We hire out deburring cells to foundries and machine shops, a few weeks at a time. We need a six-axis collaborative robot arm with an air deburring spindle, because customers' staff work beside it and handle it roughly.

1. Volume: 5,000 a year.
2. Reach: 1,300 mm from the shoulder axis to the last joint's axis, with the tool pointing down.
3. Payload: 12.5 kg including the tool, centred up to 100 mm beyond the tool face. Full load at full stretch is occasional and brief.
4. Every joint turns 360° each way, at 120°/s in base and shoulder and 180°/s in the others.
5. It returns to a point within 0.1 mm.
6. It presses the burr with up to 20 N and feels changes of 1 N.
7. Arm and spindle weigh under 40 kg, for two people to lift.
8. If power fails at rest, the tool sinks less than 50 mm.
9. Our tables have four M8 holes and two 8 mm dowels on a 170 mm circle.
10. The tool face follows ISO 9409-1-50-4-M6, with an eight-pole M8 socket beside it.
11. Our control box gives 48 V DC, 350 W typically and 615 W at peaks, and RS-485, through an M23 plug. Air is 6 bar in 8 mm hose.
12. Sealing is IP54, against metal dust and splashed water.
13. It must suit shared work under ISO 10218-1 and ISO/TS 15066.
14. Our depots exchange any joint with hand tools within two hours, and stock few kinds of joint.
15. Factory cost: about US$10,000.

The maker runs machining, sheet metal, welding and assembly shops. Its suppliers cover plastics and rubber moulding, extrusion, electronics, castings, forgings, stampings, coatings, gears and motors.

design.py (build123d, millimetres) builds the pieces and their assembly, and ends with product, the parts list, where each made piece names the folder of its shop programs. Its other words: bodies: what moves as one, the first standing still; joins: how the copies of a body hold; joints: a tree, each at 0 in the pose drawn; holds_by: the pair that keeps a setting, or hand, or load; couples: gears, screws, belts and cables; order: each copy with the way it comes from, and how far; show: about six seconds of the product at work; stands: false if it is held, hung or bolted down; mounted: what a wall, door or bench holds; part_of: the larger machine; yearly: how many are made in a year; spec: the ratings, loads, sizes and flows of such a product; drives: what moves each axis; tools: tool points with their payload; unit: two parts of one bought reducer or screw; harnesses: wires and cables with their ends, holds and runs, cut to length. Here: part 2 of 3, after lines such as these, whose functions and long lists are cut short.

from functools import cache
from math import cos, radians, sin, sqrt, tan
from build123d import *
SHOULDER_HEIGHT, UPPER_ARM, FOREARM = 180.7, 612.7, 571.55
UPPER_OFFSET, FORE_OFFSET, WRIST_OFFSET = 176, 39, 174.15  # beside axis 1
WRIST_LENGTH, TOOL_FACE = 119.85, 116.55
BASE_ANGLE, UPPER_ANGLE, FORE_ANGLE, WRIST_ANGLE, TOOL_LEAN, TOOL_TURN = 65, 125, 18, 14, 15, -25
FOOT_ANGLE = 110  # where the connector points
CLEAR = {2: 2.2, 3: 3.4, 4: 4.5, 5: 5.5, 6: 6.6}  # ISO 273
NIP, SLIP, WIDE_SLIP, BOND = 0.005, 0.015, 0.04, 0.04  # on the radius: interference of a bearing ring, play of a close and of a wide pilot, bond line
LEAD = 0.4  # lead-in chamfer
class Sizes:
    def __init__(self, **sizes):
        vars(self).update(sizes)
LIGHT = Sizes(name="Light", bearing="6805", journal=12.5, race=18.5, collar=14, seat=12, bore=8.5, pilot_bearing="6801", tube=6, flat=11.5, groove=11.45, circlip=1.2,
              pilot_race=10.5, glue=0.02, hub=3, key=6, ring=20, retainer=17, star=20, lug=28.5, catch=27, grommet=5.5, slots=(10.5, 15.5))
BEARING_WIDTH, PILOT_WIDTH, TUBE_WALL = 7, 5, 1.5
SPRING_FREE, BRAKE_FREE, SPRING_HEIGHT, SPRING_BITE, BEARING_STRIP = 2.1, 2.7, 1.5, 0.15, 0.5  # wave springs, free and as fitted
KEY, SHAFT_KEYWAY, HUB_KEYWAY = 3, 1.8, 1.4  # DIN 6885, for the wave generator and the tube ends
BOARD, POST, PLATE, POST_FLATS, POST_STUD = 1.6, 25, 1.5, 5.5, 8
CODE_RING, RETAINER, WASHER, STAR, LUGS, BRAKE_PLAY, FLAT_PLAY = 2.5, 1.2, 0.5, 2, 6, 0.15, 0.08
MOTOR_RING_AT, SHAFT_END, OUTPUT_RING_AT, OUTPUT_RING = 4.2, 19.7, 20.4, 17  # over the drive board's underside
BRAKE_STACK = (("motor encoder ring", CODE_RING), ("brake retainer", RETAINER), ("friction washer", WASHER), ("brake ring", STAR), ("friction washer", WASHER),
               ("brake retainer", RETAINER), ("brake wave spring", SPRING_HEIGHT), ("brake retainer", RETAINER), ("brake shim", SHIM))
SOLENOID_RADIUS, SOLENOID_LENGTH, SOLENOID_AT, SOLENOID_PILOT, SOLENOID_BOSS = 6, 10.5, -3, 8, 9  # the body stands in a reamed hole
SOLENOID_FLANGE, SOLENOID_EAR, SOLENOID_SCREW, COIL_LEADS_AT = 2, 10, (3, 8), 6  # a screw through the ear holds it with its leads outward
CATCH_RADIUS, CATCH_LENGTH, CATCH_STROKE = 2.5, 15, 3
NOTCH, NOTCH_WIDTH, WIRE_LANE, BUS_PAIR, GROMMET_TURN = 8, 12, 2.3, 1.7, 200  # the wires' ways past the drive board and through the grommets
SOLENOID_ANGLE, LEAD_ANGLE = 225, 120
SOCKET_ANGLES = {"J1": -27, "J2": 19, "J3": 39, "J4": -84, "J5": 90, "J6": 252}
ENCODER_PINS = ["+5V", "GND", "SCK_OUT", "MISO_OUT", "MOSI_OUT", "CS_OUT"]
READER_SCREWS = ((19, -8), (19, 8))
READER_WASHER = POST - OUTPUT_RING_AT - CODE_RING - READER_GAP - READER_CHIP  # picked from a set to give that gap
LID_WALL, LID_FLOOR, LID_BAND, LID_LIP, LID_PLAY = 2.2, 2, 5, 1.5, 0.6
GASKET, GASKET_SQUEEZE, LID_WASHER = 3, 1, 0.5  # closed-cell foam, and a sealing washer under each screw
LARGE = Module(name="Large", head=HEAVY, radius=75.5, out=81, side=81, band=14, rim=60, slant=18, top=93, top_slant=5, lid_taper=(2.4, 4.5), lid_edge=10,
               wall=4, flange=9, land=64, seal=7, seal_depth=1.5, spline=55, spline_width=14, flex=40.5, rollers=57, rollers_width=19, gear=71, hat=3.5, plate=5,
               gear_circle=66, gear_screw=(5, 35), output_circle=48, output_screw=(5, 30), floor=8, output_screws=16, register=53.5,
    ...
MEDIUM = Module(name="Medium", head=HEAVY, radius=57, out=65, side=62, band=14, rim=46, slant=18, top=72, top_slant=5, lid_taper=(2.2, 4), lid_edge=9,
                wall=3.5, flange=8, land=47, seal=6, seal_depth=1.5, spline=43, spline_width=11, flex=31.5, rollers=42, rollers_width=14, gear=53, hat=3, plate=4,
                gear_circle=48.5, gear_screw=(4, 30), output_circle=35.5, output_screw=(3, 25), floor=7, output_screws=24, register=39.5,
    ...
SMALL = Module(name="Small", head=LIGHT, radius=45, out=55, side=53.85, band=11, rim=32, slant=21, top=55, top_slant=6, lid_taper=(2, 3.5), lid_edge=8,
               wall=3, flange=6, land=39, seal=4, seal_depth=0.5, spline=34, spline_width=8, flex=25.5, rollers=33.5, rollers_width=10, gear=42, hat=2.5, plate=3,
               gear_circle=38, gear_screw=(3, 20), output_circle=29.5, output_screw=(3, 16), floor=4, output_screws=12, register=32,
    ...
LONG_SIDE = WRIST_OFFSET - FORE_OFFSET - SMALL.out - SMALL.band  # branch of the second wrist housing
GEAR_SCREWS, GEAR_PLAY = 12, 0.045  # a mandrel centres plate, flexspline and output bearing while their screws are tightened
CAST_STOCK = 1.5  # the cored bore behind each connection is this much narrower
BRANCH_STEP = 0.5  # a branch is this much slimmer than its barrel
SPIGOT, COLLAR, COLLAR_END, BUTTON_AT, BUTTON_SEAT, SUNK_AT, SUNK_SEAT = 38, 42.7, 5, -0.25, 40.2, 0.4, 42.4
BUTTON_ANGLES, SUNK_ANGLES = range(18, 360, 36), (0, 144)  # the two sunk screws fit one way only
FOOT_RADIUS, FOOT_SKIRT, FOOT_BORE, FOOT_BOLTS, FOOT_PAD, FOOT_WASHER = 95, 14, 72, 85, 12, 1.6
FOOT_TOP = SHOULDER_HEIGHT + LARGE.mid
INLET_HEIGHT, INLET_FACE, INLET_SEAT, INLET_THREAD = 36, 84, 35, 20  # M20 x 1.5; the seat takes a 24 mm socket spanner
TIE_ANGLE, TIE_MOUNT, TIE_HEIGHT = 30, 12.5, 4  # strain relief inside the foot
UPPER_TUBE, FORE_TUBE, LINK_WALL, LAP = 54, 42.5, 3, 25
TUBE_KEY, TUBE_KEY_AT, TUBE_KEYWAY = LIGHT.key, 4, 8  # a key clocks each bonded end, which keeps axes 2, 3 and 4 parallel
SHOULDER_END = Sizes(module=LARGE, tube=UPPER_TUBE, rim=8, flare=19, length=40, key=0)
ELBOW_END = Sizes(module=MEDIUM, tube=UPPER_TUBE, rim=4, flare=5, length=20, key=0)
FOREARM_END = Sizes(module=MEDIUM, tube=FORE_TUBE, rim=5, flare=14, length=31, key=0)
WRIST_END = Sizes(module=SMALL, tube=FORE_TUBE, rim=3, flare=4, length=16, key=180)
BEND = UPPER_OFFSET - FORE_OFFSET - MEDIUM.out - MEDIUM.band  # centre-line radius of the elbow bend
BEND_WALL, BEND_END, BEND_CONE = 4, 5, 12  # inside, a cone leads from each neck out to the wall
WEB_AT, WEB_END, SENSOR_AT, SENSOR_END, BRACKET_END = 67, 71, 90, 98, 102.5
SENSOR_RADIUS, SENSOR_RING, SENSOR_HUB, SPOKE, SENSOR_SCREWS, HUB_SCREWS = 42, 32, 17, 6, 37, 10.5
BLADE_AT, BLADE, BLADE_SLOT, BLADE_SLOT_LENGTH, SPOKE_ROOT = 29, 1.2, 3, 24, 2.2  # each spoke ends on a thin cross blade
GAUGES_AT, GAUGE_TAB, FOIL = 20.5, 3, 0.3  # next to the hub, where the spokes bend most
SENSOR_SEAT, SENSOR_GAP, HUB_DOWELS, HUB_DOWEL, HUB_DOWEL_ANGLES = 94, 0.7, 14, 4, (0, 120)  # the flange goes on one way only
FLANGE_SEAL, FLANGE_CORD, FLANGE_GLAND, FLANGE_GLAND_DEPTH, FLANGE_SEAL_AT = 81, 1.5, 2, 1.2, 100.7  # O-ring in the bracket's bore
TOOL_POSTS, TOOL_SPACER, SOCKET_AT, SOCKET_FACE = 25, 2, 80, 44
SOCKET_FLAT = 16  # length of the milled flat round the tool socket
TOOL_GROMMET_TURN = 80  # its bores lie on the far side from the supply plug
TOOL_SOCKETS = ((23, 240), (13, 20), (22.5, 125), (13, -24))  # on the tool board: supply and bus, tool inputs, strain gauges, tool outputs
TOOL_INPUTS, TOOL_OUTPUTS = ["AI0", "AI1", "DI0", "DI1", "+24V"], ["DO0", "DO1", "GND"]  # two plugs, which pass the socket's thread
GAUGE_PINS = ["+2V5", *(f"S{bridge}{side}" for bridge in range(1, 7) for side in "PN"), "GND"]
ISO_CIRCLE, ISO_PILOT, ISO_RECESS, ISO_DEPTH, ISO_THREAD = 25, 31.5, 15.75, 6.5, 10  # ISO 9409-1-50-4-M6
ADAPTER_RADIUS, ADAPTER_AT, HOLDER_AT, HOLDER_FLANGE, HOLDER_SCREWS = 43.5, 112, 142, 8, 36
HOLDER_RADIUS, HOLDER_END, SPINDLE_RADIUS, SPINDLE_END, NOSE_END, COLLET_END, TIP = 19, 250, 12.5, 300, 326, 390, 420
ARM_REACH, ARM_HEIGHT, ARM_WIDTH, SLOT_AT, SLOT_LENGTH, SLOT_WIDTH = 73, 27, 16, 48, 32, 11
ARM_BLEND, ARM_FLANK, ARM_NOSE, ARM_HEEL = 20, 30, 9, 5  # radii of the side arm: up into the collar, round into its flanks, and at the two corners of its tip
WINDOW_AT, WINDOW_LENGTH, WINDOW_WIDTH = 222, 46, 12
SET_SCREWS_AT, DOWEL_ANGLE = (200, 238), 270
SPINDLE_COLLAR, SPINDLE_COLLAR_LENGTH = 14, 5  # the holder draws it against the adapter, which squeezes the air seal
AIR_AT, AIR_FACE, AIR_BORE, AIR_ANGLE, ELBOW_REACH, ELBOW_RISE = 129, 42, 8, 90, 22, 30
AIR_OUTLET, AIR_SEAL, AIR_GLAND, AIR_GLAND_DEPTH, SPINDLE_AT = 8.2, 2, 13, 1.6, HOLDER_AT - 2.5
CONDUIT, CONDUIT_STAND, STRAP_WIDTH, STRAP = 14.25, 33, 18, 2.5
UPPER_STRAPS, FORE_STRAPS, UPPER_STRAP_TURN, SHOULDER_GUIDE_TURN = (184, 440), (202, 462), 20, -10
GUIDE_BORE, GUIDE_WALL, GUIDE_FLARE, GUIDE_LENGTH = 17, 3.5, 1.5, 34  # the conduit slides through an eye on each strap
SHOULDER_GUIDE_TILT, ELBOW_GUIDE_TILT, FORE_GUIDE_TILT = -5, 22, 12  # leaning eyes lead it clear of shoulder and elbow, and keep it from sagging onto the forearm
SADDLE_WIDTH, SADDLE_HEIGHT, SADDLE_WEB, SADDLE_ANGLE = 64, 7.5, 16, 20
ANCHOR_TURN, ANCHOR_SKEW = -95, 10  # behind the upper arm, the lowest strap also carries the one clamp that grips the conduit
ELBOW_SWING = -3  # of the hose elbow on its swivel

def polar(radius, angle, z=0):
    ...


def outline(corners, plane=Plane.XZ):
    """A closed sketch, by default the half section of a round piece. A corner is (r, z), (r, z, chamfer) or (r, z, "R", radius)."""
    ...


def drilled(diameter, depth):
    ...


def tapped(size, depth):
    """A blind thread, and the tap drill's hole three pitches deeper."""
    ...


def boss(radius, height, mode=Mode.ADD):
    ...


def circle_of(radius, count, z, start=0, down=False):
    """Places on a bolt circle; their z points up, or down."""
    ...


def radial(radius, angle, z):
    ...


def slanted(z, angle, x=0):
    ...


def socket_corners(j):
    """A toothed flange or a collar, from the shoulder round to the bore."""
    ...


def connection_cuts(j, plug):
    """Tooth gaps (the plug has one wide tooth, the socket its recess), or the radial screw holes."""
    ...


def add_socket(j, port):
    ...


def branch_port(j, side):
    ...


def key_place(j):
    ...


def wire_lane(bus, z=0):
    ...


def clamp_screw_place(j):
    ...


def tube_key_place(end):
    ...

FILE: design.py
def tube_section(radius, length):
    return outline([(radius - LINK_WALL, 0, 0.5), (radius, 0), (radius, length), (radius - LINK_WALL, length, 0.5),
                    (radius - LINK_WALL, length - LAP - 1), (radius - LINK_WALL - 0.5, length - LAP - 2),
                    (radius - LINK_WALL - 0.5, LAP + 2), (radius - LINK_WALL, LAP + 1)])


def make_tube(radius, length):
    with BuildPart() as tube:
        revolve(tube_section(radius, length), Axis.Z)
        with Locations((0, 0, 0), (0, 0, length)):
            Box(radius - LINK_WALL + HUB_KEYWAY, KEY, 2 * TUBE_KEYWAY, align=(Align.MIN, Align.CENTER, Align.CENTER), mode=Mode.SUBTRACT)
    return tube.part


BEND_PORTS = (Pos(0, 0, BEND + MEDIUM.band / 2), branch_port(MEDIUM, BEND))


def bend_body(radius):
    with BuildPart() as body:
        with BuildSketch(Plane.XY.offset(BEND)):
            Circle(radius)
        revolve(axis=Axis((BEND, 0, BEND), (0, -1, 0)), revolution_arc=90)
    return body.part


def bend_room():
    wide, bore, end = MEDIUM.radius - BRANCH_STEP - BEND_WALL, MEDIUM.bore - CAST_STOCK, -MEDIUM.band / 2 - BEND_END
    slope = BEND_CONE / (wide - bore)
    end_wall = Solid.revolve(outline([(0, 0), (0, end + slope), (bore - 1, end + slope), (wide + 4, end - BEND_CONE - 4 * slope), (wide + 4, 0)]).face(), 360, Axis.Z)
    with BuildPart() as room:
        add(bend_body(wide))
        for port in BEND_PORTS:
            with Locations(port * Rot(0, 0, 90)):
                add(end_wall, mode=Mode.SUBTRACT)
        with Locations(*BEND_PORTS):
            Cylinder(bore, 2 * MEDIUM.band)
    return room.part


def make_elbow_bend():
    with BuildPart() as bend:
        add(bend_body(MEDIUM.radius - BRANCH_STEP))
        add(bend_room(), mode=Mode.SUBTRACT)
        for port in BEND_PORTS:
            add_socket(MEDIUM, port)
    return bend.part


def make_panel_socket(thread, length, collar, nose, stand):
    """A round connector that screws into a wall: its thread points to -z."""
    with BuildPart() as socket:
        with BuildSketch():
            RegularPolygon(collar / 2, 6)
        extrude(amount=stand / 4)
        boss(nose / 2, stand)
        with Locations((0, 0, -length)):
            boss(thread / 2, length)
        with Locations((0, 0, stand)):
            drilled(0.75 * nose, stand / 2)
        with PolarLocations(0.24 * nose, 8):
            boss(0.04 * nose, 0.85 * stand)
    return socket.part


def make_socket_cap():
    with BuildPart() as cap:
        revolve(outline([(4, 0), (5, 0), (5, 7, "R", 2), (0, 7), (0, 6), (4, 6)]), Axis.Z)
    return cap.part


# ================================================================ tool flange with its force sensor
TOOL_PORT = Pos(0, 0, -SMALL.mid) * Rot(180, 0, 0)


def tool_bracket_section():
    collar = [(c[0], -SMALL.mid - c[1], *c[2:]) for c in socket_corners(SMALL)]
    return outline([*collar, (SPIGOT, WEB_AT), (10, WEB_AT, 1), (10, WEB_END, 1), (SENSOR_RING + 1, WEB_END), (SENSOR_RING + 1, SENSOR_AT),
                    (SENSOR_RADIUS, SENSOR_AT), (SENSOR_RADIUS, BRACKET_END, 0.3), (SMALL.radius, BRACKET_END, 1.5), (SMALL.radius, collar[0][1], LEAD)])


def make_tool_bracket():
    with BuildPart() as bracket:
        revolve(tool_bracket_section(), Axis.Z)
        with Locations(TOOL_PORT):
            add(connection_cuts(SMALL, False), mode=Mode.SUBTRACT)
        with Locations(circle_of(SENSOR_SCREWS, 6, SENSOR_AT, 30)):
            tapped(4, 9.5)
        with Locations(circle_of(TOOL_POSTS, 3, WEB_END, 60)):
            drilled(3, WEB_END - WEB_AT)
        with Locations(radial(SOCKET_FACE, 0, SOCKET_AT)):
            Box(SOCKET_FLAT, SMALL.radius, 2, align=(Align.CENTER, Align.CENTER, Align.MIN), mode=Mode.SUBTRACT)
            drilled(8, 13)  # M8 x 1
    return bracket.part


def sensor_section():
    return outline([(4, SENSOR_AT), (SENSOR_RADIUS - WIDE_SLIP, SENSOR_AT, 0.6), (SENSOR_RADIUS - WIDE_SLIP, SENSOR_END, LEAD), (4, SENSOR_END, LEAD)])


def sensor_windows(corner=SPOKE_ROOT):
    with BuildSketch() as windows:
        Circle(SENSOR_RING)
        Circle(SENSOR_HUB, mode=Mode.SUBTRACT)
        with PolarLocations(SENSOR_RING / 2 + 2, 3):
            Rectangle(SENSOR_RING, SPOKE, mode=Mode.SUBTRACT)
        with PolarLocations(BLADE_AT, 3):
            Rectangle(SENSOR_RING, SENSOR_RING, align=(Align.MIN, Align.CENTER), mode=Mode.SUBTRACT)
        fillet(windows.vertices(), corner)
    return windows.sketch


def hub_dowels(down=False):
    return [Pos(polar(HUB_DOWELS, a, SENSOR_END)) * Rot(180 * down, 0, 0) for a in HUB_DOWEL_ANGLES]


def make_force_sensor():
    """A hub on three spokes, whose strain gives the load on the tool. The blades give way along the spokes, so that a side force bends these"""
    with BuildPart() as sensor:
        revolve(sensor_section(), Axis.Z)
        extrude(sensor_windows(), TOOL_FACE, dir=(0, 0, 1), mode=Mode.SUBTRACT)
        with BuildSketch(), PolarLocations(BLADE_AT + BLADE + BLADE_SLOT / 2, 3):
            SlotOverall(BLADE_SLOT_LENGTH, BLADE_SLOT, 90)
        extrude(amount=TOOL_FACE, mode=Mode.SUBTRACT)
        with Locations(circle_of(SENSOR_SCREWS, 6, SENSOR_SEAT, 30)):
            drilled(CLEAR[4], SENSOR_SEAT - SENSOR_AT)
            boss(3.75, SENSOR_END - SENSOR_SEAT, Mode.SUBTRACT)
        with Locations(hub_dowels()):
            drilled(HUB_DOWEL, HUB_DOWEL)
            drilled(HUB_DOWEL - 0.2, HUB_DOWEL + 1)
        with Locations(circle_of(HUB_SCREWS, 6, SENSOR_END, 30)):
            drilled(4, SENSOR_END - SENSOR_AT)
    return sensor.part


def tool_flange_section():
    rim, step, under = BRACKET_END + 0.5, TOOL_FACE - ISO_DEPTH, SENSOR_END + SENSOR_GAP
    skirt, root, low, high = SENSOR_RADIUS - 0.3, SENSOR_RADIUS - FLANGE_GLAND_DEPTH, FLANGE_SEAL_AT - FLANGE_GLAND / 2, FLANGE_SEAL_AT + FLANGE_GLAND / 2
    return outline([(0, SENSOR_END - 3), (4 - SLIP, SENSOR_END - 3, LEAD), (4 - SLIP, SENSOR_END), (SENSOR_HUB, SENSOR_END), (SENSOR_HUB, under),
                    (skirt, under, 0.3), (skirt, low), (root, low), (root, high), (skirt, high), (skirt, rim),
                    (43, rim, 0.3), (43, rim + 1.5), (38, step), (ISO_PILOT - SLIP, step), (ISO_PILOT - SLIP, TOOL_FACE, 0.5),
                    (ISO_RECESS, TOOL_FACE, 0.5), (ISO_RECESS, step), (0, step)])


HUB_SEAT = SENSOR_END + 5.5


def make_tool_flange():
    with BuildPart() as flange:
        revolve(tool_flange_section(), Axis.Z)
        with Locations(circle_of(ISO_CIRCLE, 4, TOOL_FACE, 45)):
            tapped(6, ISO_THREAD)
        with Locations((ISO_CIRCLE, 0, TOOL_FACE)):  # dowel, 6 H7
            drilled(6, ISO_DEPTH)
            drilled(5.8, ISO_DEPTH + 1.5)
        with Locations(circle_of(HUB_SCREWS, 6, HUB_SEAT, 30)):
            drilled(CLEAR[4], HUB_SEAT - SENSOR_END)
            boss(4, 8, Mode.SUBTRACT)
        with Locations(hub_dowels(down=True)):
            drilled(HUB_DOWEL + 0.02, HUB_DOWEL + 0.5)
            drilled(HUB_DOWEL - 0.2, HUB_DOWEL + 1.5)
    return flange.part


def tool_board_blank():
    with BuildPart() as board:
        with BuildSketch():
            Circle(SENSOR_RING - 1)
            Circle(LIGHT.grommet, mode=Mode.SUBTRACT)
            with Locations((SENSOR_RING - 1, 0)):
                RectangleRounded(12, 14, 2, mode=Mode.SUBTRACT)
            with PolarLocations(TOOL_POSTS, 3, 60):
                Circle(1.6, mode=Mode.SUBTRACT)
        extrude(amount=BOARD)
    return board.part


def make_tool_board():
    radius, angle = TOOL_SOCKETS[0]
    with BuildPart() as board:
        add(tool_board_blank())
        with Locations(Rot(0, 0, angle) * Pos(radius - 2.5, 0, BOARD)), GridLocations(0, 7.5, 1, 2):  # pegs of the Nano-Fit header
            drilled(1.7, BOARD)
    return board.part


def make_gauge_foil():
    """Flexible print with six full bridges
    Those on the spokes' backs read the push and the two tilting moments, those on the tabs down their flanks the two side forces and the twist.
    A side force of 1 N strains a tab by 1.1 millionths, which gives 5 microvolts against 1.2 of noise."""
    high = SENSOR_END - SENSOR_AT
    with BuildPart() as foil:
        with BuildSketch():
            Circle(7)
            with PolarLocations(0, 3):
                Rectangle(GAUGES_AT + GAUGE_TAB, SPOKE - 1, align=(Align.MIN, Align.CENTER))
        extrude(amount=-FOIL)
        with PolarLocations(GAUGES_AT, 3):
            with Locations((0, 0, -FOIL)):
                Box(GAUGE_TAB, SPOKE + 2 * FOIL, high - 1, align=(Align.CENTER, Align.CENTER, Align.MIN))
            Box(GAUGE_TAB, SPOKE, high, align=(Align.CENTER, Align.CENTER, Align.MIN), mode=Mode.SUBTRACT)
    return foil.part


# ================================================================ deburring tool
def adapter_section():
    socket = ISO_PILOT - SLIP + WIDE_SLIP  # the flange's pilot keeps its standard 63 h8
    return outline([(0, TOOL_FACE), (socket, TOOL_FACE), (socket, ADAPTER_AT, 0.5), (ADAPTER_RADIUS, ADAPTER_AT, 1), (ADAPTER_RADIUS, HOLDER_AT, LEAD),
                    (ISO_RECESS, HOLDER_AT, LEAD), (ISO_RECESS, SPINDLE_AT), (0, SPINDLE_AT)])


ADAPTER_SEAT = TOOL_FACE + 12


def make_tool_adapter():
    with BuildPart() as adapter:
        revolve(adapter_section(), Axis.Z)
        with Locations(circle_of(ISO_CIRCLE, 4, ADAPTER_SEAT, 45)):
            drilled(CLEAR[6], ADAPTER_SEAT - TOOL_FACE)
            boss(5.5, HOLDER_AT - ADAPTER_SEAT, Mode.SUBTRACT)
        with Locations(circle_of(ISO_CIRCLE, 1, TOOL_FACE, DOWEL_ANGLE, down=True)):
            drilled(6.1, ISO_DEPTH)
        with Locations(circle_of(HOLDER_SCREWS, 4, HOLDER_AT, 20)):
            tapped(4, 10)
        with Locations(radial(AIR_FACE, AIR_ANGLE, AIR_AT)):  # air way to the spindle
            boss(9, 3, Mode.SUBTRACT)
            drilled(12, 10)  # M12 x 1
            drilled(11, 13)
            drilled(AIR_BORE - 2, AIR_FACE)
        with Locations((0, 0, HOLDER_AT)):
            drilled(AIR_OUTLET, HOLDER_AT - AIR_AT + 4)
        with Locations((0, 0, SPINDLE_AT)):
            drilled(AIR_GLAND, AIR_GLAND_DEPTH)
    return adapter.part


def holder_section():
    flange, seat, recess = HOLDER_AT + HOLDER_FLANGE, SPINDLE_AT + SPINDLE_COLLAR_LENGTH, SPINDLE_COLLAR + 0.2
    return outline([(SPINDLE_RADIUS, seat, 0.3), (recess, seat), (recess, HOLDER_AT - 2, 0.3),
                    (ISO_RECESS - WIDE_SLIP, HOLDER_AT - 2, LEAD), (ISO_RECESS - WIDE_SLIP, HOLDER_AT), (ADAPTER_RADIUS, HOLDER_AT, LEAD),
                    (ADAPTER_RADIUS, flange, 1), (28, flange), (HOLDER_RADIUS, flange + 32, "R", 80), (HOLDER_RADIUS, HOLDER_END, LEAD), (SPINDLE_RADIUS, HOLDER_END, 0.5)])


def make_spindle_holder():
    with BuildPart() as holder:
        revolve(holder_section(), Axis.Z)
        with Locations(circle_of(HOLDER_SCREWS, 4, HOLDER_AT + 4, 20)):
            drilled(CLEAR[4], 4)
            boss(4, HOLDER_FLANGE, Mode.SUBTRACT)
        with Locations([radial(HOLDER_RADIUS, 270, z) for z in SET_SCREWS_AT]):
            drilled(5, 8)
        with BuildSketch(Plane(radial(0, 90, WINDOW_AT))):
            SlotOverall(WINDOW_LENGTH, WINDOW_WIDTH)
        extrude(amount=ADAPTER_RADIUS, mode=Mode.SUBTRACT)
    return holder.part


ARM_COLLAR = SPINDLE_END - HOLDER_END
ARM_BACK, ARM_MIDDLE = ARM_COLLAR - ARM_HEIGHT, ARM_COLLAR - ARM_HEIGHT / 2  # from the end of the holder


def side_bracket_outline():
    with BuildSketch() as plan:
        Circle(HOLDER_RADIUS)
        Rectangle(ARM_REACH, ARM_WIDTH, align=(Align.MIN, Align.CENTER))
        fillet(plan.vertices().filter_by_position(Axis.X, 1, HOLDER_RADIUS), ARM_FLANK)
    return plan.sketch


def make_side_bracket():
    """A collar, flush with the holder, that sweeps out into a slotted arm."""
    with BuildPart() as bracket:
        extrude(side_bracket_outline(), ARM_COLLAR)
        sweep_out = [(HOLDER_RADIUS, -1), (HOLDER_RADIUS, ARM_BACK, "R", ARM_BLEND), (2 * ARM_REACH, ARM_BACK), (2 * ARM_REACH, -1)]
        revolve(outline(sweep_out, Plane.YZ), Axis.Z, mode=Mode.SUBTRACT)
        for radius, corner in ((ARM_NOSE, 0), (ARM_HEEL, -1)):
            fillet(bracket.edges().filter_by(Axis.Y).group_by(Axis.X)[-1].sort_by(Axis.Z)[corner], radius)
        boss(SPINDLE_RADIUS, ARM_COLLAR, Mode.SUBTRACT)
        chamfer(bracket.edges().filter_by(GeomType.CIRCLE).filter_by(lambda edge: abs(edge.radius - SPINDLE_RADIUS) < 0.01), LEAD)
        with BuildSketch(Plane.XZ), Locations((SLOT_AT, ARM_MIDDLE)):
            SlotOverall(SLOT_LENGTH, SLOT_WIDTH)
        extrude(amount=HOLDER_RADIUS, both=True, mode=Mode.SUBTRACT)
        with Locations(radial(HOLDER_RADIUS, 270, ARM_COLLAR / 2)):
            drilled(5, 8)
    return bracket.part


def make_spindle_body():
    back, r = SPINDLE_AT, SPINDLE_RADIUS - SLIP
    with BuildPart() as body:
        revolve(outline([(0, back + 10), (2.5, back + 10), (2.5, back - 6), (AIR_BORE / 2 - SLIP, back - 6, LEAD), (AIR_BORE / 2 - SLIP, back),
                         (SPINDLE_COLLAR, back, 0.5), (SPINDLE_COLLAR, back + SPINDLE_COLLAR_LENGTH, LEAD), (r, back + SPINDLE_COLLAR_LENGTH),
                         (r, SPINDLE_END, 1), (8, SPINDLE_END), (8, NOSE_END, 0.5), (5.03, NOSE_END), (5.03, SPINDLE_END), (0, SPINDLE_END)]), Axis.Z)
    return body.part


def make_o_ring(bore, cord):
    with BuildPart() as seal:
        Torus((bore + cord) / 2, cord / 2)
    return seal.part


def make_spindle_collet():
    nut = NOSE_END + 2
    with BuildPart() as collet:
        revolve(outline([(0, SPINDLE_END + 0.05), (5, SPINDLE_END + 0.05), (5, nut), (9.5, nut, 1), (9.5, nut + 16), (7.5, nut + 28), (5.5, nut + 28),
                         (4.5, COLLET_END), (3 - NIP, COLLET_END), (3 - NIP, COLLET_END - 20), (0, COLLET_END - 20)]), Axis.Z)
    return collet.part


def make_burr():
    with BuildPart() as burr:
        revolve(outline([(0, COLLET_END - 20), (3, COLLET_END - 20, LEAD), (3, TIP - 12, "R", 30), (1, TIP, "R", 0.8), (0, TIP)]), Axis.Z)
    return burr.part


def make_hose_elbow():
    """Swivel elbow, M12 x 1, with a socket for the conduit; the thread points to -z and the hose to -x."""
    with BuildPart() as elbow:
        with Locations((0, 0, -8)):
            boss(6, 8)
        with BuildSketch():
            RegularPolygon(8.6, 6)
        extrude(amount=10)
        with Locations(Pos(12, 0, ELBOW_REACH) * Rot(0, -90, 0)):
            add(Solid.revolve(outline([(0, 0), (CONDUIT + 1, 0, "R", 8), (CONDUIT + 1, 22), (CONDUIT + 3, 22), (CONDUIT + 3, ELBOW_RISE + 12, 1), (0, ELBOW_RISE + 12)]).face(), 360, Axis.Z))
        with Locations(Pos(4, 0, ELBOW_REACH) * Rot(0, -90, 0)):
            boss(AIR_BORE / 2, ELBOW_RISE + 4, Mode.SUBTRACT)
        with Locations(Pos(-ELBOW_RISE, 0, ELBOW_REACH) * Rot(0, -90, 0)):
            drilled(2 * CONDUIT + 1, 16)
        with Locations((0, 0, ELBOW_REACH)):
            drilled(AIR_BORE - 2, ELBOW_REACH + 8)
    return elbow.part


def strap_section(tube, saddles):
    """The band round a tube, lifted over the bar of each saddle."""
    with BuildSketch() as band:
        for radius, mode in ((tube + STRAP, Mode.ADD), (tube, Mode.SUBTRACT)):
            x, y, _ = polar(radius, SADDLE_ANGLE)
            Circle(radius, mode=mode)
            with Locations([Rot(0, 0, a) for a in saddles]):
                Polygon((0, 0), (x, -y), (radius / cos(radians(SADDLE_ANGLE)), 0), (x, y), align=None, mode=mode)
    return band.sketch


def make_strap(tube, saddles):
    """Hook-and-loop strap, threaded through the saddles that it holds on the tube."""
    with BuildPart() as strap:
        with BuildSketch():
            Rectangle(tube + 7, 14, align=(Align.MAX, Align.CENTER))  # buckle
            Circle(tube + STRAP / 2, mode=Mode.SUBTRACT)
            add(strap_section(tube, saddles))
        extrude(amount=STRAP_WIDTH / 2, both=True)
    return strap.part


def eye_place(tube, tilt=0, skew=0):
    return Pos(tube + CONDUIT_STAND, 0) * Rot(skew, tilt, 0)


def make_conduit_holder(tube, bore, eye):
    """A bell-mouthed eye on a saddle: wide as a guide, tight as a clamp."""
    end, outer = GUIDE_LENGTH / 2, bore + GUIDE_WALL
    with BuildPart() as holder:
        with BuildSketch() as saddle:
            Circle(tube + SADDLE_HEIGHT)
            Rectangle(2 * tube, SADDLE_WIDTH, align=(Align.MIN, Align.CENTER), mode=Mode.INTERSECT)
            Circle(tube, mode=Mode.SUBTRACT)
            fillet(saddle.vertices().group_by(Axis.X)[-1], SADDLE_HEIGHT)
        extrude(amount=end, both=True)
        with Locations((tube + STRAP, 0)):
            Box(CONDUIT_STAND, SADDLE_WEB, STRAP_WIDTH + 2 * STRAP, align=(Align.MIN, Align.CENTER, Align.CENTER))
        with Locations(eye):
            Cylinder(outer, GUIDE_LENGTH)
        extrude(strap_section(tube, [0]), STRAP_WIDTH / 2, both=True, mode=Mode.SUBTRACT)
        with BuildSketch(Plane(eye * Plane.XZ.location)):
            with BuildLine():
                mouth = ThreePointArc((bore + GUIDE_FLARE, -end), (bore, 0), (bore + GUIDE_FLARE, end))
                Polyline(mouth @ 1, (0, end), (0, -end), mouth @ 0)
            make_face()
        revolve(axis=Axis(eye), mode=Mode.SUBTRACT)
    return holder.part


ANCHOR_EYE, SHOULDER_EYE = eye_place(UPPER_TUBE, skew=ANCHOR_SKEW), eye_place(UPPER_TUBE, SHOULDER_GUIDE_TILT)
ELBOW_EYE, FORE_EYE = eye_place(UPPER_TUBE, ELBOW_GUIDE_TILT), eye_place(FORE_TUBE, FORE_GUIDE_TILT)


# ================================================================ where the links stand
def frame(origin, z, x):
    return Plane(origin, x_dir=x, z_dir=z).location


def at(place, *point):
    return (place * Pos(*point)).position


def way(place, *direction):
    return at(place, *direction) - place.position


UP, ACROSS = Vector(0, 0, 1), polar(1, BASE_ANGLE)
UPPER, FORE, WRIST, DOWN = (ACROSS.cross(UP).rotate(Axis((0, 0, 0), -ACROSS), a) for a in (UPPER_ANGLE, FORE_ANGLE, WRIST_ANGLE, WRIST_ANGLE - 90))
POINTING = DOWN.rotate(Axis((0, 0, 0), WRIST), TOOL_LEAN)
F1 = frame(UP * SHOULDER_HEIGHT, UP, ACROSS)
F2 = frame(F1.position + ACROSS * UPPER_OFFSET, ACROSS, UPPER)
F3 = frame(F2.position + UPPER * UPPER_ARM, ACROSS, -UPPER)
ELBOW = frame(F3.position - ACROSS * (UPPER_OFFSET - FORE_OFFSET), ACROSS, FORE)
F4 = frame(ELBOW.position + FORE * FOREARM, -ACROSS, -FORE)
F5 = frame(F4.position + ACROSS * (WRIST_OFFSET - FORE_OFFSET), -WRIST, -ACROSS)
F6 = frame(F5.position + WRIST * WRIST_LENGTH, -POINTING, -WRIST)
TOOL = frame(F6.position, POINTING, WRIST) * Rot(0, 0, TOOL_TURN)
FOOT = Rot(0, 0, FOOT_ANGLE)
BRACKET = TOOL * Rot(0, 0, DOWEL_ANGLE)

# Each joint: its module, the link that carries its housing and the one that carries its output, and the connection at the output
LINKS = ["foot", "shoulder link", "upper arm", "forearm", "wrist 1 link", "wrist 2 link", "tool end"]
JOINTS = [Sizes(name="base", size=LARGE, frame=F1, side=LARGE.side, case=LINKS[1], output=LINKS[0], axis=UP, port=FOOT * Pos(0, 0, FOOT_TOP)),
          Sizes(name="shoulder", size=LARGE, frame=F2, side=LARGE.side, case=LINKS[2], output=LINKS[1], axis=ACROSS, port=F1 * branch_port(LARGE, LARGE.side)),
          Sizes(name="elbow", size=MEDIUM, frame=F3, side=MEDIUM.side, case=LINKS[2], output=LINKS[3], axis=ACROSS, port=ELBOW * BEND_PORTS[0]),
          Sizes(name="wrist 1", size=SMALL, frame=F4, side=SMALL.side, case=LINKS[3], output=LINKS[4], axis=ACROSS, port=F5 * branch_port(SMALL, LONG_SIDE)),
          Sizes(name="wrist 2", size=SMALL, frame=F5, side=LONG_SIDE, case=LINKS[4], output=LINKS[5], axis=WRIST, port=F6 * branch_port(SMALL, SMALL.side)),
          Sizes(name="wrist 3", size=SMALL, frame=F6, side=SMALL.side, case=LINKS[5], output=LINKS[6], axis=POINTING, port=BRACKET * TOOL_PORT)]
RATIO = 101  # 200 and 202 teeth, the circular spline as output

PLACES, BODIES, JOINS, ORDER = {}, {link: [] for link in LINKS}, [], []


def copy_of(piece, body, place):
    PLACES.setdefault(piece, []).append(place)
    BODIES.setdefault(body, []).append(f"{piece}-{len(PLACES[piece])}")
    return BODIES[body][-1]


def step(steps, copies, source=None, travel=40, **more):
    steps.append({"put": copies, **({"from": source, "travel": travel} if source else {}), **more})
    return copies


def fit(steps, piece, body, place, source=None, travel=40, **more):
    """Places one copy, or several, and adds the step that brings them."""
    if isinstance(place, list):
        return step(steps, [copy_of(piece, body, p) for p in place], source, travel, **more)
    return step(steps, [copy_of(piece, body, place)], source, travel, **more)[0]


def screw_in(steps, piece, body, place, travel=25):
    return fit(steps, piece, body, place, way(place, 0, 0, 1), travel)


def group(name):
    ORDER.append({"group": name, "steps": []})
    return ORDER[-1]["steps"]

def build_joint(q):
    """One joint module, built aside: the motor and the gear from the output side, then the head from the lid side.
    The rear bearing goes into the empty housing, pressed on its outer ring. A sleeve on the shaft's tail then guides the magnets through the stator,
    and the inner ring is backed from the lid side. The wave generator slides over its key by hand, up to the shaft's shoulder. It and the brake stack
    lift off behind their circlips, and the code rings sit on a weak retaining compound and pull off."""
    j, h, f, spin = q.size, q.size.head, q.frame, f"{q.name} rotor"
    out, up, far = q.port * Pos(0, 0, -j.mid), way(f, 0, 0, 1), j.out + j.top

    def level(z):
        return f * Pos(0, 0, z)

    def bearing(steps, name, inner, outer, z, source):
        return step(steps, [copy_of(f"Bearing {name} inner ring", inner, level(z)), copy_of(f"Bearing {name} outer ring", outer, level(z))], source, far)

    s = group(spin)
    shaft = fit(s, f"{j.name} motor shaft", spin, f)
    q.rotor = fit(s, f"{j.name} rotor", spin, level(j.stack_at), -up, far)
    front = bearing(s, h.bearing, spin, q.case, j.front_bearing_at, -up)
    fit(s, "Parallel key" if h is LIGHT else "Long parallel key", spin, f * key_place(j), way(f, 1, 0, 0), 15)

    s = group(f"{q.name} output")
    q.flange = fit(s, f"{j.name} output flange", q.output, q.port)
    tube = fit(s, f"{j.name} cable tube", q.output, out, up)

    s = group(f"{q.name} top")
    reader = level(j.plate_at) * Rot(0, 0, j.reader_angle) * Rot(180, 0, 0)
    q.plate = fit(s, f"{j.name} top plate", q.case, level(j.plate_at))
    fit(s, "Insulating washer", q.case, [reader * Pos(x, y) for x, y in READER_SCREWS], -up, 10)
    q.reader = fit(s, "Encoder board", q.case, reader * Pos(0, 0, READER_WASHER), -up, 10)
    fit(s, "Encoder board screw", q.case, [reader * Pos(x, y, READER_WASHER + BOARD) for x, y in READER_SCREWS], -up, 10)

    s = group(q.name)
    q.housing = fit(s, "Long wrist housing" if q.side == LONG_SIDE else f"{j.name} housing", q.case, f)
    rear = bearing(s, h.bearing, spin, q.case, j.back, -up)
    q.stator = fit(s, f"{j.name} stator", q.case, level(j.stack_at), -up, far)
    step(s, [f"@{spin}"], -up, far)
    fit(s, f"{h.name} bearing wave spring", q.case, level(j.front_bearing_at - SPRING_HEIGHT), -up, far)
    plate = fit(s, f"{j.name} bearing plate", q.case, f, -up, far)
    fit(s, f"{j.name} flexspline", q.case, f, -up, far)
    step(s, [copy_of(f"{j.name} roller bearing outer ring", q.case, level(j.rollers_at)),
             copy_of(f"{j.name} roller bearing inner ring", q.output, out * Pos(0, 0, j.rollers_at))], -up, far)
    fit(s, f"{j.name} gear screw", q.case, [f * p for p in circle_of(j.gear_circle, GEAR_SCREWS, j.rollers_at + 0.5, 15, down=True)], -up, far)
    q.cam = fit(s, f"{j.name} wave generator", spin, level(j.cam_at), -up, far)
    lock = fit(s, f"{h.name} circlip", spin, level(j.hub_at - h.circlip), -up, far)
    q.spline = fit(s, f"{j.name} circular spline", q.output, out * Pos(0, 0, j.spline_at), -up, far)
    seal = fit(s, f"{j.name} lip seal", q.case, level(j.seal_at), -up)
    step(s, [f"@{q.name} output"], -up, far)
    fit(s, f"{j.name} output screw", q.output, [out * p for p in circle_of(j.output_circle, j.output_screws, j.spline_at - j.floor, down=True)], -up, 50)
    if j.teeth:
        fit(s, f"{j.name} wear ring", q.output, q.port * Pos(0, 0, j.band / 2), -up)
    catch = f * j.solenoid
    q.solenoid, q.pin = step(s, [copy_of("Brake solenoid", q.case, catch), copy_of("Brake pin", f"{q.name} brake pin", catch * Pos(0, 0, SOLENOID_LENGTH - CATCH_LENGTH))], up, far)
    q.ear_screw = screw_in(s, "Solenoid screw", q.case, catch * Pos(SOLENOID_EAR, 0, SOLENOID_FLANGE), far)
    q.board = fit(s, f"{j.name} drive board", q.case, level(j.board_at), up, far)
    fit(s, f"Post {POST} mm", q.case, [f * Rot(0, 0, a) * Pos(j.posts, 0, j.board_at + BOARD) for a in j.post_angles], up, far)
    z, q.brake = j.board_at + MOTOR_RING_AT, {}
    for piece, height in BRAKE_STACK:
        body, turn = (f"{q.name} brake ring", SOLENOID_ANGLE + 180 / LUGS) if piece == "brake ring" else (spin, 0)
        size = j if piece == "brake wave spring" else h
        q.brake[piece], z = fit(s, f"{size.name} {piece}", body, level(z) * Rot(0, 0, turn), up, far), z + height
    circlip = fit(s, f"{h.name} circlip", spin, level(z), up, far)
    pilot = bearing(s, h.pilot_bearing, q.output, spin, j.board_at + SHAFT_END - PILOT_WIDTH, up)
    code = fit(s, f"{h.name} output encoder ring", q.output, level(j.board_at + SHAFT_END), up, far)
    step(s, [f"@{q.name} top"], up, far)
    step(s, [copy_of(f"Post {length} mm", q.case, f * seat * Pos(0, 0, -length)) for seat, length in zip(j.lid_seats, j.lid_posts)], up)
    JOINS.extend([[q.rotor, shaft, "glue"], [q.stator, q.housing, "glue"], [q.flange, tube, "glue"], [pilot[1], shaft, "glue"], [circlip, shaft, "snap"], [lock, shaft, "snap"],
                  [code, tube, "glue"], [q.brake["motor encoder ring"], shaft, "glue"], [pilot[0], tube, "press"], [rear[1], q.housing, "press"],
                  [seal, q.housing, "press"], *([part, shaft, "press"] for part in (front[0], rear[0]))])


def connect(j, body, port, bring):
    """Mates a connection and closes it: with foam seals and a clamp, or with radial screws and a slide ring; then the flat ring."""
    bring()
    # Only the slide ring opens: foam seals and flat ring are closed, and wait stretched over a housing while it is mated
    if j.teeth:
        for turn in (0, 180):
            fit(ORDER, f"{j.name} foam seal", body, port * Rot(turn, 0, 0) * Pos(0, 0, -j.band / 2), in_place="opened")
        sides = [port * Rot(0, 0, turn) for turn in (0, 180)]
        halves = [fit(ORDER, f"{j.name} clamp half", body, side, way(side, 0, 1, 0), j.radius) for side in sides]
        for side in sides:
            screw_in(ORDER, "Clamp screw", body, side * clamp_screw_place(j), 60)
    else:
        halves = []
        for a in SUNK_ANGLES:
            screw_in(ORDER, "Collar countersunk screw", body, port * radial(SUNK_SEAT, a, SUNK_AT), 15)
        for a in BUTTON_ANGLES:
            screw_in(ORDER, "Collar screw", body, port * radial(BUTTON_SEAT, a, BUTTON_AT), 15)
        fit(ORDER, "Slide ring", body, port * Pos(0, 0, 0.3 - j.band / 2), in_place="opened")
    fit(ORDER, f"{j.name} flat ring", body, port, in_place="opened")
    return halves


def clamped(halves, *flanges):
    JOINS.extend([half, flange, "clamp"] for half in halves for flange in flanges)


def build_tube(name, body, tube, ends):
    flanges = []
    for piece, size, port in ends:
        s, seat = group(piece.lower()), port * tube_key_place(size)
        flanges.append(fit(s, piece, body, port))
        fit(s, "Parallel key", body, seat, way(seat, 0, 0, 1), 15)
    s = group(name)
    _, size, port = ends[0]
    pipe = fit(s, tube, body, port * Pos(0, 0, size.length))
    for piece, _, port in ends:
        step(s, [f"@{piece.lower()}"], way(port, 0, 0, -1))
    JOINS.extend([flange, pipe, "glue"] for flange in flanges)
    return flanges


def build_tool_flange():
    s, body = group("tool flange"), LINKS[6]
    fit(s, "Tool bracket", body, BRACKET)
    screw_in(s, "Tool socket", body, BRACKET * radial(SOCKET_FACE, 0, SOCKET_AT))
    fit(s, "Tool board spacer", body, [BRACKET * p for p in circle_of(TOOL_POSTS, 3, WEB_END, 60)], POINTING)
    fit(s, "Tool board", body, BRACKET * Pos(0, 0, WEB_END + TOOL_SPACER), POINTING)
    fit(s, "Tool board screw", body, [BRACKET * p for p in circle_of(TOOL_POSTS, 3, WEB_END + TOOL_SPACER + BOARD, 60)], POINTING)
    s = group("force sensor")
    sensor = fit(s, "Force sensor", body, BRACKET)
    JOINS.extend([dowel, sensor, "press"] for dowel in fit(s, "Hub dowel", body, [BRACKET * p * Pos(0, 0, -HUB_DOWEL) for p in hub_dowels()], POINTING))
    JOINS.append([fit(s, "Gauge foil", body, BRACKET * Pos(0, 0, SENSOR_AT), -POINTING), sensor, "glue"])
    s = group("tool face")
    fit(s, "Tool flange", body, BRACKET)
    fit(s, "Flange seal", body, BRACKET * Pos(0, 0, FLANGE_SEAL_AT), -POINTING, 10)


def build_arm():
    base, shoulder, elbow, wrist_1, wrist_2, wrist_3 = JOINTS
    for q in JOINTS:
        build_joint(q)
    upper_ports = F2 * branch_port(LARGE, LARGE.side), F3 * branch_port(MEDIUM, MEDIUM.side)
    fore_ports = ELBOW * BEND_PORTS[1], F4 * branch_port(SMALL, SMALL.side)
    upper = build_tube("upper tube", LINKS[2], "Upper arm tube", [("Upper arm shoulder end", SHOULDER_END, upper_ports[0]), ("Upper arm elbow end", ELBOW_END, upper_ports[1])])
    fore = build_tube("forearm tube", LINKS[3], "Forearm tube", [("Forearm elbow end", FOREARM_END, fore_ports[0]), ("Forearm wrist end", WRIST_END, fore_ports[1])])
    build_tool_flange()

    def bring(name, source):
        return lambda: step(ORDER, [f"@{name}"], source)

    foot = fit(ORDER, "Foot", LINKS[0], FOOT)
    screw_in(ORDER, "Base socket", LINKS[0], FOOT * radial(INLET_FACE, 0, INLET_HEIGHT))
    mount = FOOT * radial(FOOT_BORE, TIE_ANGLE, INLET_HEIGHT)
    JOINS.append([fit(ORDER, "Tie mount", LINKS[0], mount, way(mount, 0, 0, -1), 20), foot, "glue"])
    for piece, z in (("Foot washer", FOOT_PAD), ("Foot bolt", FOOT_PAD + FOOT_WASHER)):
        fit(ORDER, piece, LINKS[0], [FOOT * p for p in circle_of(FOOT_BOLTS, 4, z, 45)], UP, 100)
    clamped(connect(LARGE, LINKS[0], base.port, bring(base.name, UP)), foot, base.flange)
    clamped(connect(LARGE, LINKS[1], shoulder.port, bring(shoulder.name, ACROSS)), base.housing, shoulder.flange)
    clamped(connect(LARGE, LINKS[2], upper_ports[0], bring("upper tube", UPPER)), shoulder.housing, upper[0])
    clamped(connect(MEDIUM, LINKS[2], upper_ports[1], bring(elbow.name, UPPER)), elbow.housing, upper[1])
    clamped(connect(MEDIUM, LINKS[3], elbow.port, lambda: fit(ORDER, "Elbow bend", LINKS[3], ELBOW, -ACROSS)), "Elbow bend-1", elbow.flange)
    clamped(connect(MEDIUM, LINKS[3], fore_ports[0], bring("forearm tube", FORE)), "Elbow bend-1", fore[0])
    connect(SMALL, LINKS[3], fore_ports[1], bring(wrist_1.name, FORE))
    connect(SMALL, LINKS[4], wrist_1.port, bring(wrist_2.name, ACROSS))
    connect(SMALL, LINKS[5], wrist_2.port, bring(wrist_3.name, WRIST))
    connect(SMALL, LINKS[6], wrist_3.port, bring("tool flange", POINTING))
    seat = BRACKET * Pos(0, 0, WEB_END + TOOL_SPACER + (BOARD - PLATE) / 2) * Rot(0, 0, TOOL_GROMMET_TURN)
    wrist_3.tool_grip = fit(ORDER, "Small grommet", LINKS[6], seat, POINTING, 10), seat
    step(ORDER, ["@force sensor"], POINTING)
    fit(ORDER, "Flange screw", LINKS[6], [BRACKET * p for p in circle_of(SENSOR_SCREWS, 6, SENSOR_SEAT, 30)], POINTING)
    step(ORDER, ["@tool face"], POINTING)
    fit(ORDER, "Flange screw", LINKS[6], [BRACKET * p for p in circle_of(HUB_SCREWS, 6, HUB_SEAT, 30)], POINTING)
    cap = BRACKET * radial(SOCKET_FACE + 3, 0, SOCKET_AT)
    JOINS.append([fit(ORDER, "Socket cap", LINKS[6], cap, way(cap, 0, 0, 1), 15), "Tool socket-1", "press"])
    for q in JOINTS:
        j, up = q.size, way(q.frame, 0, 0, 1)
        top, side = q.frame * Pos(0, 0, j.plate_at), q.frame * Pos(j.board_grommet, 0, j.board_at + (BOARD - PLATE) / 2) * Rot(0, 0, GROMMET_TURN)
        q.top_grip = fit(ORDER, f"{j.name} grommet", q.case, top, up, 10), top
        q.side_grip = fit(ORDER, "Forearm grommet" if q is wrist_1 else "Small grommet" if j is SMALL else "Large grommet", q.case, side, up, 10), side
        fit(ORDER, f"{j.name} lid gasket", q.case, q.frame * slanted(j.rim, j.slant).location, up, 70)
        fit(ORDER, f"{j.name} lid", q.case, q.frame, up, 70)
        for piece, z in (("Lid washer", LID_FLOOR), ("Lid screw", LID_FLOOR + LID_WASHER)):
            fit(ORDER, piece, q.case, [q.frame * seat * Pos(0, 0, z) for seat in j.lid_seats], up, 20)


UPPER_BACK, FORE_BACK = frame(F2.position, UPPER, UPPER.cross(ACROSS)), frame(ELBOW.position, FORE, FORE.cross(ACROSS))  # z along a tube, x out of its back
SHOULDER_SADDLES = [("Conduit clamp", Rot(0, 0, ANCHOR_TURN), ANCHOR_EYE), ("Shoulder guide", Rot(0, 0, SHOULDER_GUIDE_TURN), SHOULDER_EYE)]
STRAPS = [Sizes(piece=piece, tube="Upper arm tube-1", link=LINKS[2], place=UPPER_BACK * Pos(0, 0, z) * Rot(0, 0, UPPER_STRAP_TURN), saddles=saddles)
          for piece, z, saddles in zip(("Anchor strap", "Upper arm strap"), UPPER_STRAPS, (SHOULDER_SADDLES, [("Elbow guide", Pos(), ELBOW_EYE)]))]
STRAPS += [Sizes(piece="Forearm strap", tube="Forearm tube-1", link=LINKS[3], place=FORE_BACK * Pos(0, 0, z), saddles=[("Forearm guide", Rot(flip, 0, 0), FORE_EYE)])
           for z, flip in zip(FORE_STRAPS, (0, 180))]
EYES = {}
HOSE_ELBOW = TOOL * radial(AIR_FACE, AIR_ANGLE, AIR_AT) * Rot(0, 0, ELBOW_SWING)


def build_tool():
    body = LINKS[6]
    dowel = fit(ORDER, "Tool dowel", body, BRACKET * Pos(ISO_CIRCLE, 0, TOOL_FACE - ISO_DEPTH), POINTING)
    fit(ORDER, "Tool adapter", body, TOOL, POINTING)
    fit(ORDER, "Adapter screw", body, [TOOL * p for p in circle_of(ISO_CIRCLE, 4, ADAPTER_SEAT, 45)], POINTING)
    screw_in(ORDER, "Hose elbow", body, HOSE_ELBOW)
    fit(ORDER, "Air seal", body, TOOL * Pos(0, 0, SPINDLE_AT - AIR_GLAND_DEPTH / 2), POINTING)
    step(ORDER, [copy_of("Spindle body", body, TOOL), copy_of("Spindle collet", "spindle rotor", TOOL)], POINTING)
    fit(ORDER, "Spindle holder", body, TOOL, POINTING, TIP - HOLDER_AT)
    fit(ORDER, "Flange screw", body, [TOOL * p for p in circle_of(HOLDER_SCREWS, 4, HOLDER_AT + 4, 20)], POINTING, 25)
    arm = TOOL * Pos(0, 0, HOLDER_END)
    fit(ORDER, "Side bracket", body, arm, POINTING, TIP - HOLDER_END)
    for z in (*SET_SCREWS_AT, (HOLDER_END + SPINDLE_END) / 2):
        screw_in(ORDER, "Set screw", body, TOOL * radial(SPINDLE_RADIUS - SLIP + 6, 270, z))
    burr = fit(ORDER, "Burr", "spindle rotor", TOOL, POINTING)
    JOINS.extend([[dowel, "Tool flange-1", "press"], [burr, "Spindle collet-1", "press"]])  # the burr is shrunk in
    for s in STRAPS:
        held = [s.tube]
        for piece, seat, eye in s.saddles:
            held.append(fit(ORDER, piece, s.link, s.place * seat, way(s.place * seat, 1, 0, 0)))
            EYES[held[-1]] = s.place * seat * eye
        strap = fit(ORDER, s.piece, s.link, s.place, in_place="wound")
        JOINS.extend([strap, copy, "tie"] for copy in held)  # closed by hook and loop


build_arm()
build_tool()

# ================================================================ wiring
# 48 V, 7.3 A and the RS-485 pair come from the control box through the base socket, and go from drive board to drive board and on to the tool board.
#   The control box holds the isolated supply, its 10 A time-lag fuse, its contactors and, on the arm's side of them, the braking resistor;
#   it plans every move within 615 W (12.8 A). No mains enters the arm. The elbow's board fuses the thinner wires behind it at 5 A.
# A stop has two steps: the motors brake the arm to rest, then the contactors open and the pins drop. If a joint doesn't slow down, either of its two
#   processors takes the torque off and drops the pin by itself: the controller by its gate signals and Q7, the monitor by Q9, which feeds the gate drivers
#   and holds Q8 on. Each reads an encoder of its own and listens to the bus, and silence counts as a stop. Under 36 V the converter shuts down too.
# The bus runs at 4 Mbit/s on 12 Mbit/s transceivers; servo, safety and force frames at 500 Hz take 1.6 Mbit/s of it.
# Each drive board: 48 V feeds the three half bridges (J5, motor leads) and, behind a 1.5 A fuse, the brake solenoid (J6). One converter gives 12 V, 1 A
#   for the gate drivers, a second 5 V, 0.2 A for the output encoder (J7), and a regulator 3.3 V, 0.1 A for processors, bus and motor encoder.
# The solenoid pulls in on the full 48 V, 1 A for 0.1 s, with 4 N (2.7 hot) against its spring's 1.8, and is held at 15% duty, 1 W, with 6 N hot against 2.6.
#   The monitor ends a longer pulse. Let go at full speed, the pin travels 1.9 into the brake ring between two lugs.
# The output encoder reads two tracks of 32 and 31 pole pairs as a nonius: 19 bits, or 0.016 at full reach. The motor's ring has the motor's 16 poles,
#   so its chip gives the commutation angle at once, and its field has died down to 0.05 mT at the output encoder.
# Tool board: off, 12 V or 24 V, 0.6 A with four inputs (J2) and two outputs (J4) to the tool socket; 2.5 V to the six strain bridges (J3),
# which are read together 4000 times a second
# Air, 6 bar: from the shop's line and valve through the hose in the conduit, the elbow and the adapter to the spindle, which blows it out at its nose.
HARNESSES = []
COLOURS = ("red", "black", "yellow", "green", "blue", "white", "grey", "brown", "orange", "violet", "pink", "white-red", "white-blue", "white-black")
M8_COLOURS = ("white", "brown", "green", "yellow", "grey", "pink", "blue", "red")  # DIN 47100
# The wires are sized for their twist. Their grommets are closed with every joint at its zero, so that they turn 360 degrees each way and no more:
#   2120 degrees a metre at most in base and shoulder (AWG20, two to a pole in each solder cup), 2350 in the elbow (AWG20) and 3180 in the wrists (AWG24).
BUS = [("BUS_A", "AWG26 PTFE flex white", 0.05), ("BUS_B", "AWG26 PTFE flex brown", 0.05)]
SUPPLY_PINS = ["GND", "+48V"]  # as the XT30 is marked; the wrists' sockets follow it
ARM_SUPPLY, FORE_SUPPLY, WRIST_SUPPLY, TOOL_SUPPLY = (
    [[("GND", f"AWG{size} PTFE flex black", amps / pairs), (net, f"AWG{size} PTFE flex red", amps / pairs)]] * pairs for net, size, pairs, amps in
    (("+48V", 20, 2, 7.3), ("+48V_FUSED>+48V", 20, 1, 3), ("+48V", 24, 1, 3), ("+48V>+48V_IN", 24, 1, 0.4)))
MOTOR_LEADS = {"Large": 16, "Medium": 18, "Small": 22}  # AWG
# Free lengths: of supply and bus between the holds of each wire set, and from J1 to J7 of each size of joint to the next hold or end
LENGTHS = {"Base": (300, 295, 40), "Shoulder": (220, 215), "Upper arm": (590, 590), "Forearm": (735, 760), "Wrist 1": (170, 165), "Wrist 2": (150, 150),
           "Wrist 3": (116, 115, 16, 16), "Tool input": 22, "Tool output": 23, "Gauges": 90}
TAILS = {"Large": (56, 36, 90, 105, 105, 55, 53), "Medium": (52, 31, 60, 75, 80, 32, 31), "Small": (42, 29, 55, 65, 70, 26, 21)}
# The conduit is gripped only at its clamp and at the tool. Between them it slides through the four guides, so that elbow and wrists draw the length
#   that they wind up from a storage loop behind the upper arm, and their twist spreads over the whole of it.
# It is long enough for the wrists' whole travel with the elbow between -120 and 140 degrees. It is safe from sharp bends only round the working pose:
#   elbow 0 to 140 degrees, and the wrists within 50, 45 and 90 of their drawn angles. While it is strapped on, moves beyond that must be tried slowly first.
HOSE_LENGTH = 2880
# Where the fitter leads it: out of the back of a tube, toward the base's side and along the tube; the last points are in the tool's frame
STORE_LOOP = ((15, -95, 275), (50, -170, 370), (125, -275, 365), (185, -350, 265), (205, -345, 125), (185, -250, 20), (145, -115, 5), (105, 0, 110))
UPPER_BOW = ((78, 15, 310),)
ELBOW_LOOP = ((115, 10, 515), (140, 20, 590), (140, 45, 655))
FORE_LEAD = ((45, -75, -125), (75, -50, -45), (80, -25, 25), (80, -10, 115))
WRIST_LOOP = ((90, 0, 515), (112, 0, 575), (120, 0, 635), (105, -5, 695))
TOOL_LEAD = ((0, 105, -105), (18, 100, -50), (16, 78, 15))
HOSE_TAIL, TAIL_BEND = 100, 50  # from the clamp it bends away from the shoulder and goes on to the shop's line


def plug(board, ref, **more):
    return {"board": board, "ref": ref, **more}


def cores(wires, a="a", b="b", first_b=1):
    return [[net, f"{a}.{1 + k}", f"{b}.{first_b + k}", kind, amps] for k, (net, kind, amps) in enumerate(wires)]


def run(a, length, points, b, cover=None):
    return {"via": [a, length, *points, b], **({"cover": cover} if cover else {})}


def lead(name, after, a, length, points, b, wires):
    HARNESSES.append({"name": name, "after": after, "ends": {"a": a, "b": b}, "runs": [run("a", length, points, "b")], "wires": cores(wires)})


def loose_end(copy, by, place, pitch):
    """Wires that leave a piece along the z of that place, in a row along its y."""
    return {"on": copy, "by": by, "at": place.position, "out": way(place, 0, 0, 1), "row": way(place, 0, 1, 0), "pitch": pitch}


def gripped(grommet, seat, bus):
    return {"by": grommet, "after": grommet, "at": at(seat, wire_lane(bus, PLATE / 2)), "along": way(seat, 0, 0, 1)}


def through_shaft(q, bus):
    """From a plug of the drive board over the top plate to the grommet that grips the wires, and on down the cable tube."""
    j, ref = q.size, ("J3", "J4")[bus]
    return Sizes(plug=plug(q.board, ref, keyed="label"), tail=TAILS[j.name][2 + bus], hold=gripped(*q.top_grip, bus),
                 over=[at(q.frame, polar(r, SOCKET_ANGLES[ref], j.plate_at + z)) for r, z in ((j.sockets - 2, 2), (0.55 * j.sockets, j.arch), (6.5, j.arch - 1))],
                 beyond=[at(q.frame, wire_lane(bus, j.spline_at - j.floor))])


def through_branch(q, bus):
    """From a plug of the drive board to the grommet in its rim, and on into the middle of the branch."""
    j, ref, lane = q.size, ("J1", "J2")[bus], (-WIRE_LANE, WIRE_LANE)[bus]
    return Sizes(plug=plug(q.board, ref), tail=TAILS[j.name][bus], hold=gripped(*q.side_grip, bus),
                 over=[at(q.frame, polar(j.sockets + 1, SOCKET_ANGLES[ref] / 2, j.board_at + (24, 15)[bus]))],
                 beyond=[at(q.frame, j.board_grommet + 5, lane, 1), at(q.frame, q.side + 3, lane, -2)])


def wire_joint(q):
    j, f, name, (motor, brake, encoder) = q.size, q.frame, q.name.capitalize(), TAILS[q.size.name][4:]
    size, deck, notch = MOTOR_LEADS[j.name], j.back + j.wall, j.board - 3.5

    def points(*places):
        return [at(f, polar(*place)) for place in places]

    winding = f * Rot(0, 0, LEAD_ANGLE) * Pos(j.lead_hole, 0, j.stack_end + j.winding)
    lead(f"{name} motor leads", q.stator, loose_end(q.stator, "lead", winding, j.wall / 2), motor,
         points((j.lead_hole, LEAD_ANGLE, deck), ((j.lead_hole + notch) / 2, LEAD_ANGLE, (deck + j.board_at) / 2), (notch, LEAD_ANGLE, j.board_at + 1),
                (notch, LEAD_ANGLE - 1, j.board_at + 18), (j.sockets + 1, LEAD_ANGLE - 16, j.board_at + 18 + j.sockets / 4)),
         plug(q.board, "J5", after=q.board), [(net, f"AWG{size} PTFE {colour}", j.amps) for net, colour in zip("UVW", ("yellow", "blue", "white"))])
    coil = f * radial(j.head.catch + SOLENOID_RADIUS, SOLENOID_ANGLE, j.board_at + COIL_LEADS_AT)
    lead(f"{name} brake leads", q.ear_screw, loose_end(q.solenoid, "lead", coil, 1), brake,
         points(((j.head.catch + j.sockets) / 2 + 8, SOLENOID_ANGLE + 6, j.board_at + COIL_LEADS_AT), (j.sockets + 4, SOCKET_ANGLES["J6"] - 6, j.board_at + 12)),
         plug(q.board, "J6", after=q.board), [("+48V_COIL", "AWG28 PTFE red", 0.15), ("COIL", "AWG28 PTFE black", 0.15)])
    lead(f"{name} encoder cable", f"@{q.name} top", plug(q.reader, "J1"), encoder, points((j.sockets + 1, j.reader_angle + 3, j.board_at + 18)),
         plug(q.board, "J7"), [(net, f"AWG30 PTFE {colour}", 0.02) for net, colour in zip(ENCODER_PINS, COLOURS)])


def wire_set(name, after, near, far, supply, between=(), bound=None):
    """The red and black supply wires and the twisted pair from one drive board to the next. They come with their plugs, which pass the cable tubes."""
    # They are fed through before the connection is mated, and only plugged in after that step
    for bus, (kind, pairs, cover) in enumerate((("supply", supply, None), ("bus", [BUS], "twisted"))):
        a, b = (leave(q, bus) for leave, q in (near, far))
        HARNESSES.append({"name": f"{name} {kind}", "after": after, "ends": {"a": a.plug, "b": b.plug}, "holds": {"near": a.hold, "far": b.hold},
                          "wires": [wire for pair in pairs for wire in cores(pair)],
                          "runs": [run("a", a.tail, a.over, "near", cover), run("near", LENGTHS[name][bus], [*a.beyond, *between, *b.beyond[::-1]], "far", cover or bound),
                                   run("b", b.tail, b.over, "far", cover)]})


def end_set(name, after, plugged, q, supply, points, end, far):
    """The same wires, from a drive board through its shaft to one socket. far: the named holds of supply and bus before that socket."""
    ends, holds = {"end": end}, dict(far)
    runs = [run(hold, length, [], "end") for hold, length in zip(holds, LENGTHS[name][2:])]
    for bus, (kind, cover) in enumerate((("power", None), ("bus", "twisted"))):
        a, grip = through_shaft(q, bus), f"{kind} grip"
        ends[kind], holds[grip] = {**a.plug, "after": plugged}, a.hold
        runs += [run(kind, a.tail, a.over, grip, cover), run(grip, LENGTHS[name][bus], a.beyond + points, far[bus][0], cover)]
    wires = [wire for k, pair in enumerate([*supply, BUS]) for wire in cores(pair, "bus" if pair is BUS else "power", "end", 1 + 2 * k)]
    HARNESSES.append({"name": f"{name} wire set", "after": after, "ends": ends, "holds": holds, "runs": runs, "wires": wires})


def wire_arm():
    base, shoulder, elbow, wrist_1, wrist_2, wrist_3 = JOINTS
    for q in JOINTS:
        wire_joint(q)
    inward, mount = Rot(0, 180, 0), PLACES["Tie mount"][0]
    # The inlet comes with its leads and plugs, and is tied down while the foot is still open
    end_set("Base", "Tie mount-1", "@base", base, ARM_SUPPLY, [at(FOOT, polar(r, TIE_ANGLE + a, INLET_HEIGHT + z)) for r, a, z in ((3, 45, 30), (28, 45, 2), (56, 22, 0))],
            loose_end("Base socket-1", "lead", FOOT * radial(INLET_FACE - 12, 0, INLET_HEIGHT) * inward, 2.2),
            [("tie", {"tie": "Tie mount-1", "at": at(mount, 0, 0, -TIE_HEIGHT - 2.6), "along": way(mount, 0, 1, 0)})] * 2)
    wire_set("Shoulder", "@shoulder", (through_branch, base), (through_shaft, shoulder), ARM_SUPPLY)
    wire_set("Upper arm", "@elbow", (through_branch, shoulder), (through_branch, elbow), ARM_SUPPLY, bound="ties")
    wire_set("Forearm", "@wrist 1", (through_shaft, elbow), (through_branch, wrist_1), FORE_SUPPLY, [at(ELBOW, 0.3 * BEND, 0, 0.3 * BEND), at(ELBOW, BEND, 0, 0)])
    wire_set("Wrist 1", "@wrist 2", (through_shaft, wrist_1), (through_branch, wrist_2), WRIST_SUPPLY)
    wire_set("Wrist 2", "@wrist 3", (through_shaft, wrist_2), (through_branch, wrist_3), WRIST_SUPPLY)
    board, gauge_angle = "Tool board-1", TOOL_SOCKETS[2][1]
    end_set("Wrist 3", "@tool flange", "@tool flange", wrist_3, TOOL_SUPPLY, [], plug(board, "J1"),
            [(f"{kind} relief", gripped(*wrist_3.tool_grip, bus)) for bus, kind in enumerate(("power", "bus"))])
    colours = iter(M8_COLOURS)
    for name, ref, nets, side in (("Tool input", "J2", TOOL_INPUTS, 1), ("Tool output", "J4", TOOL_OUTPUTS, -1)):
        back = BRACKET * radial(SOCKET_FACE - 8, 0, SOCKET_AT + side) * inward
        lead(f"{name} leads", "Tool socket-1", loose_end("Tool socket-1", "lead", back, 1.1), LENGTHS[name], [at(BRACKET, 29, 3 * side, SOCKET_AT + side)],
             plug(board, ref, after=board), [(net, f"AWG28 PTFE {next(colours)}", 0.6) for net in nets])
    loop = [at(BRACKET, polar(r, gauge_angle + a, SENSOR_AT - z)) for r, a, z in ((14, 150, 4), (22, 195, 4), (20, 255, 4), (11, 300, 6), (10, 355, 12))]
    lead("Gauge leads", "Tool board-1", loose_end("Gauge foil-1", "lead", BRACKET * Pos(polar(5, gauge_angle + 120, SENSOR_AT - 0.3)) * inward, 0.6), LENGTHS["Gauges"],
         loop, plug(board, "J3"), [(net, f"AWG32 PTFE {colour}", 0.02) for net, colour in zip(GAUGE_PINS, COLOURS)])
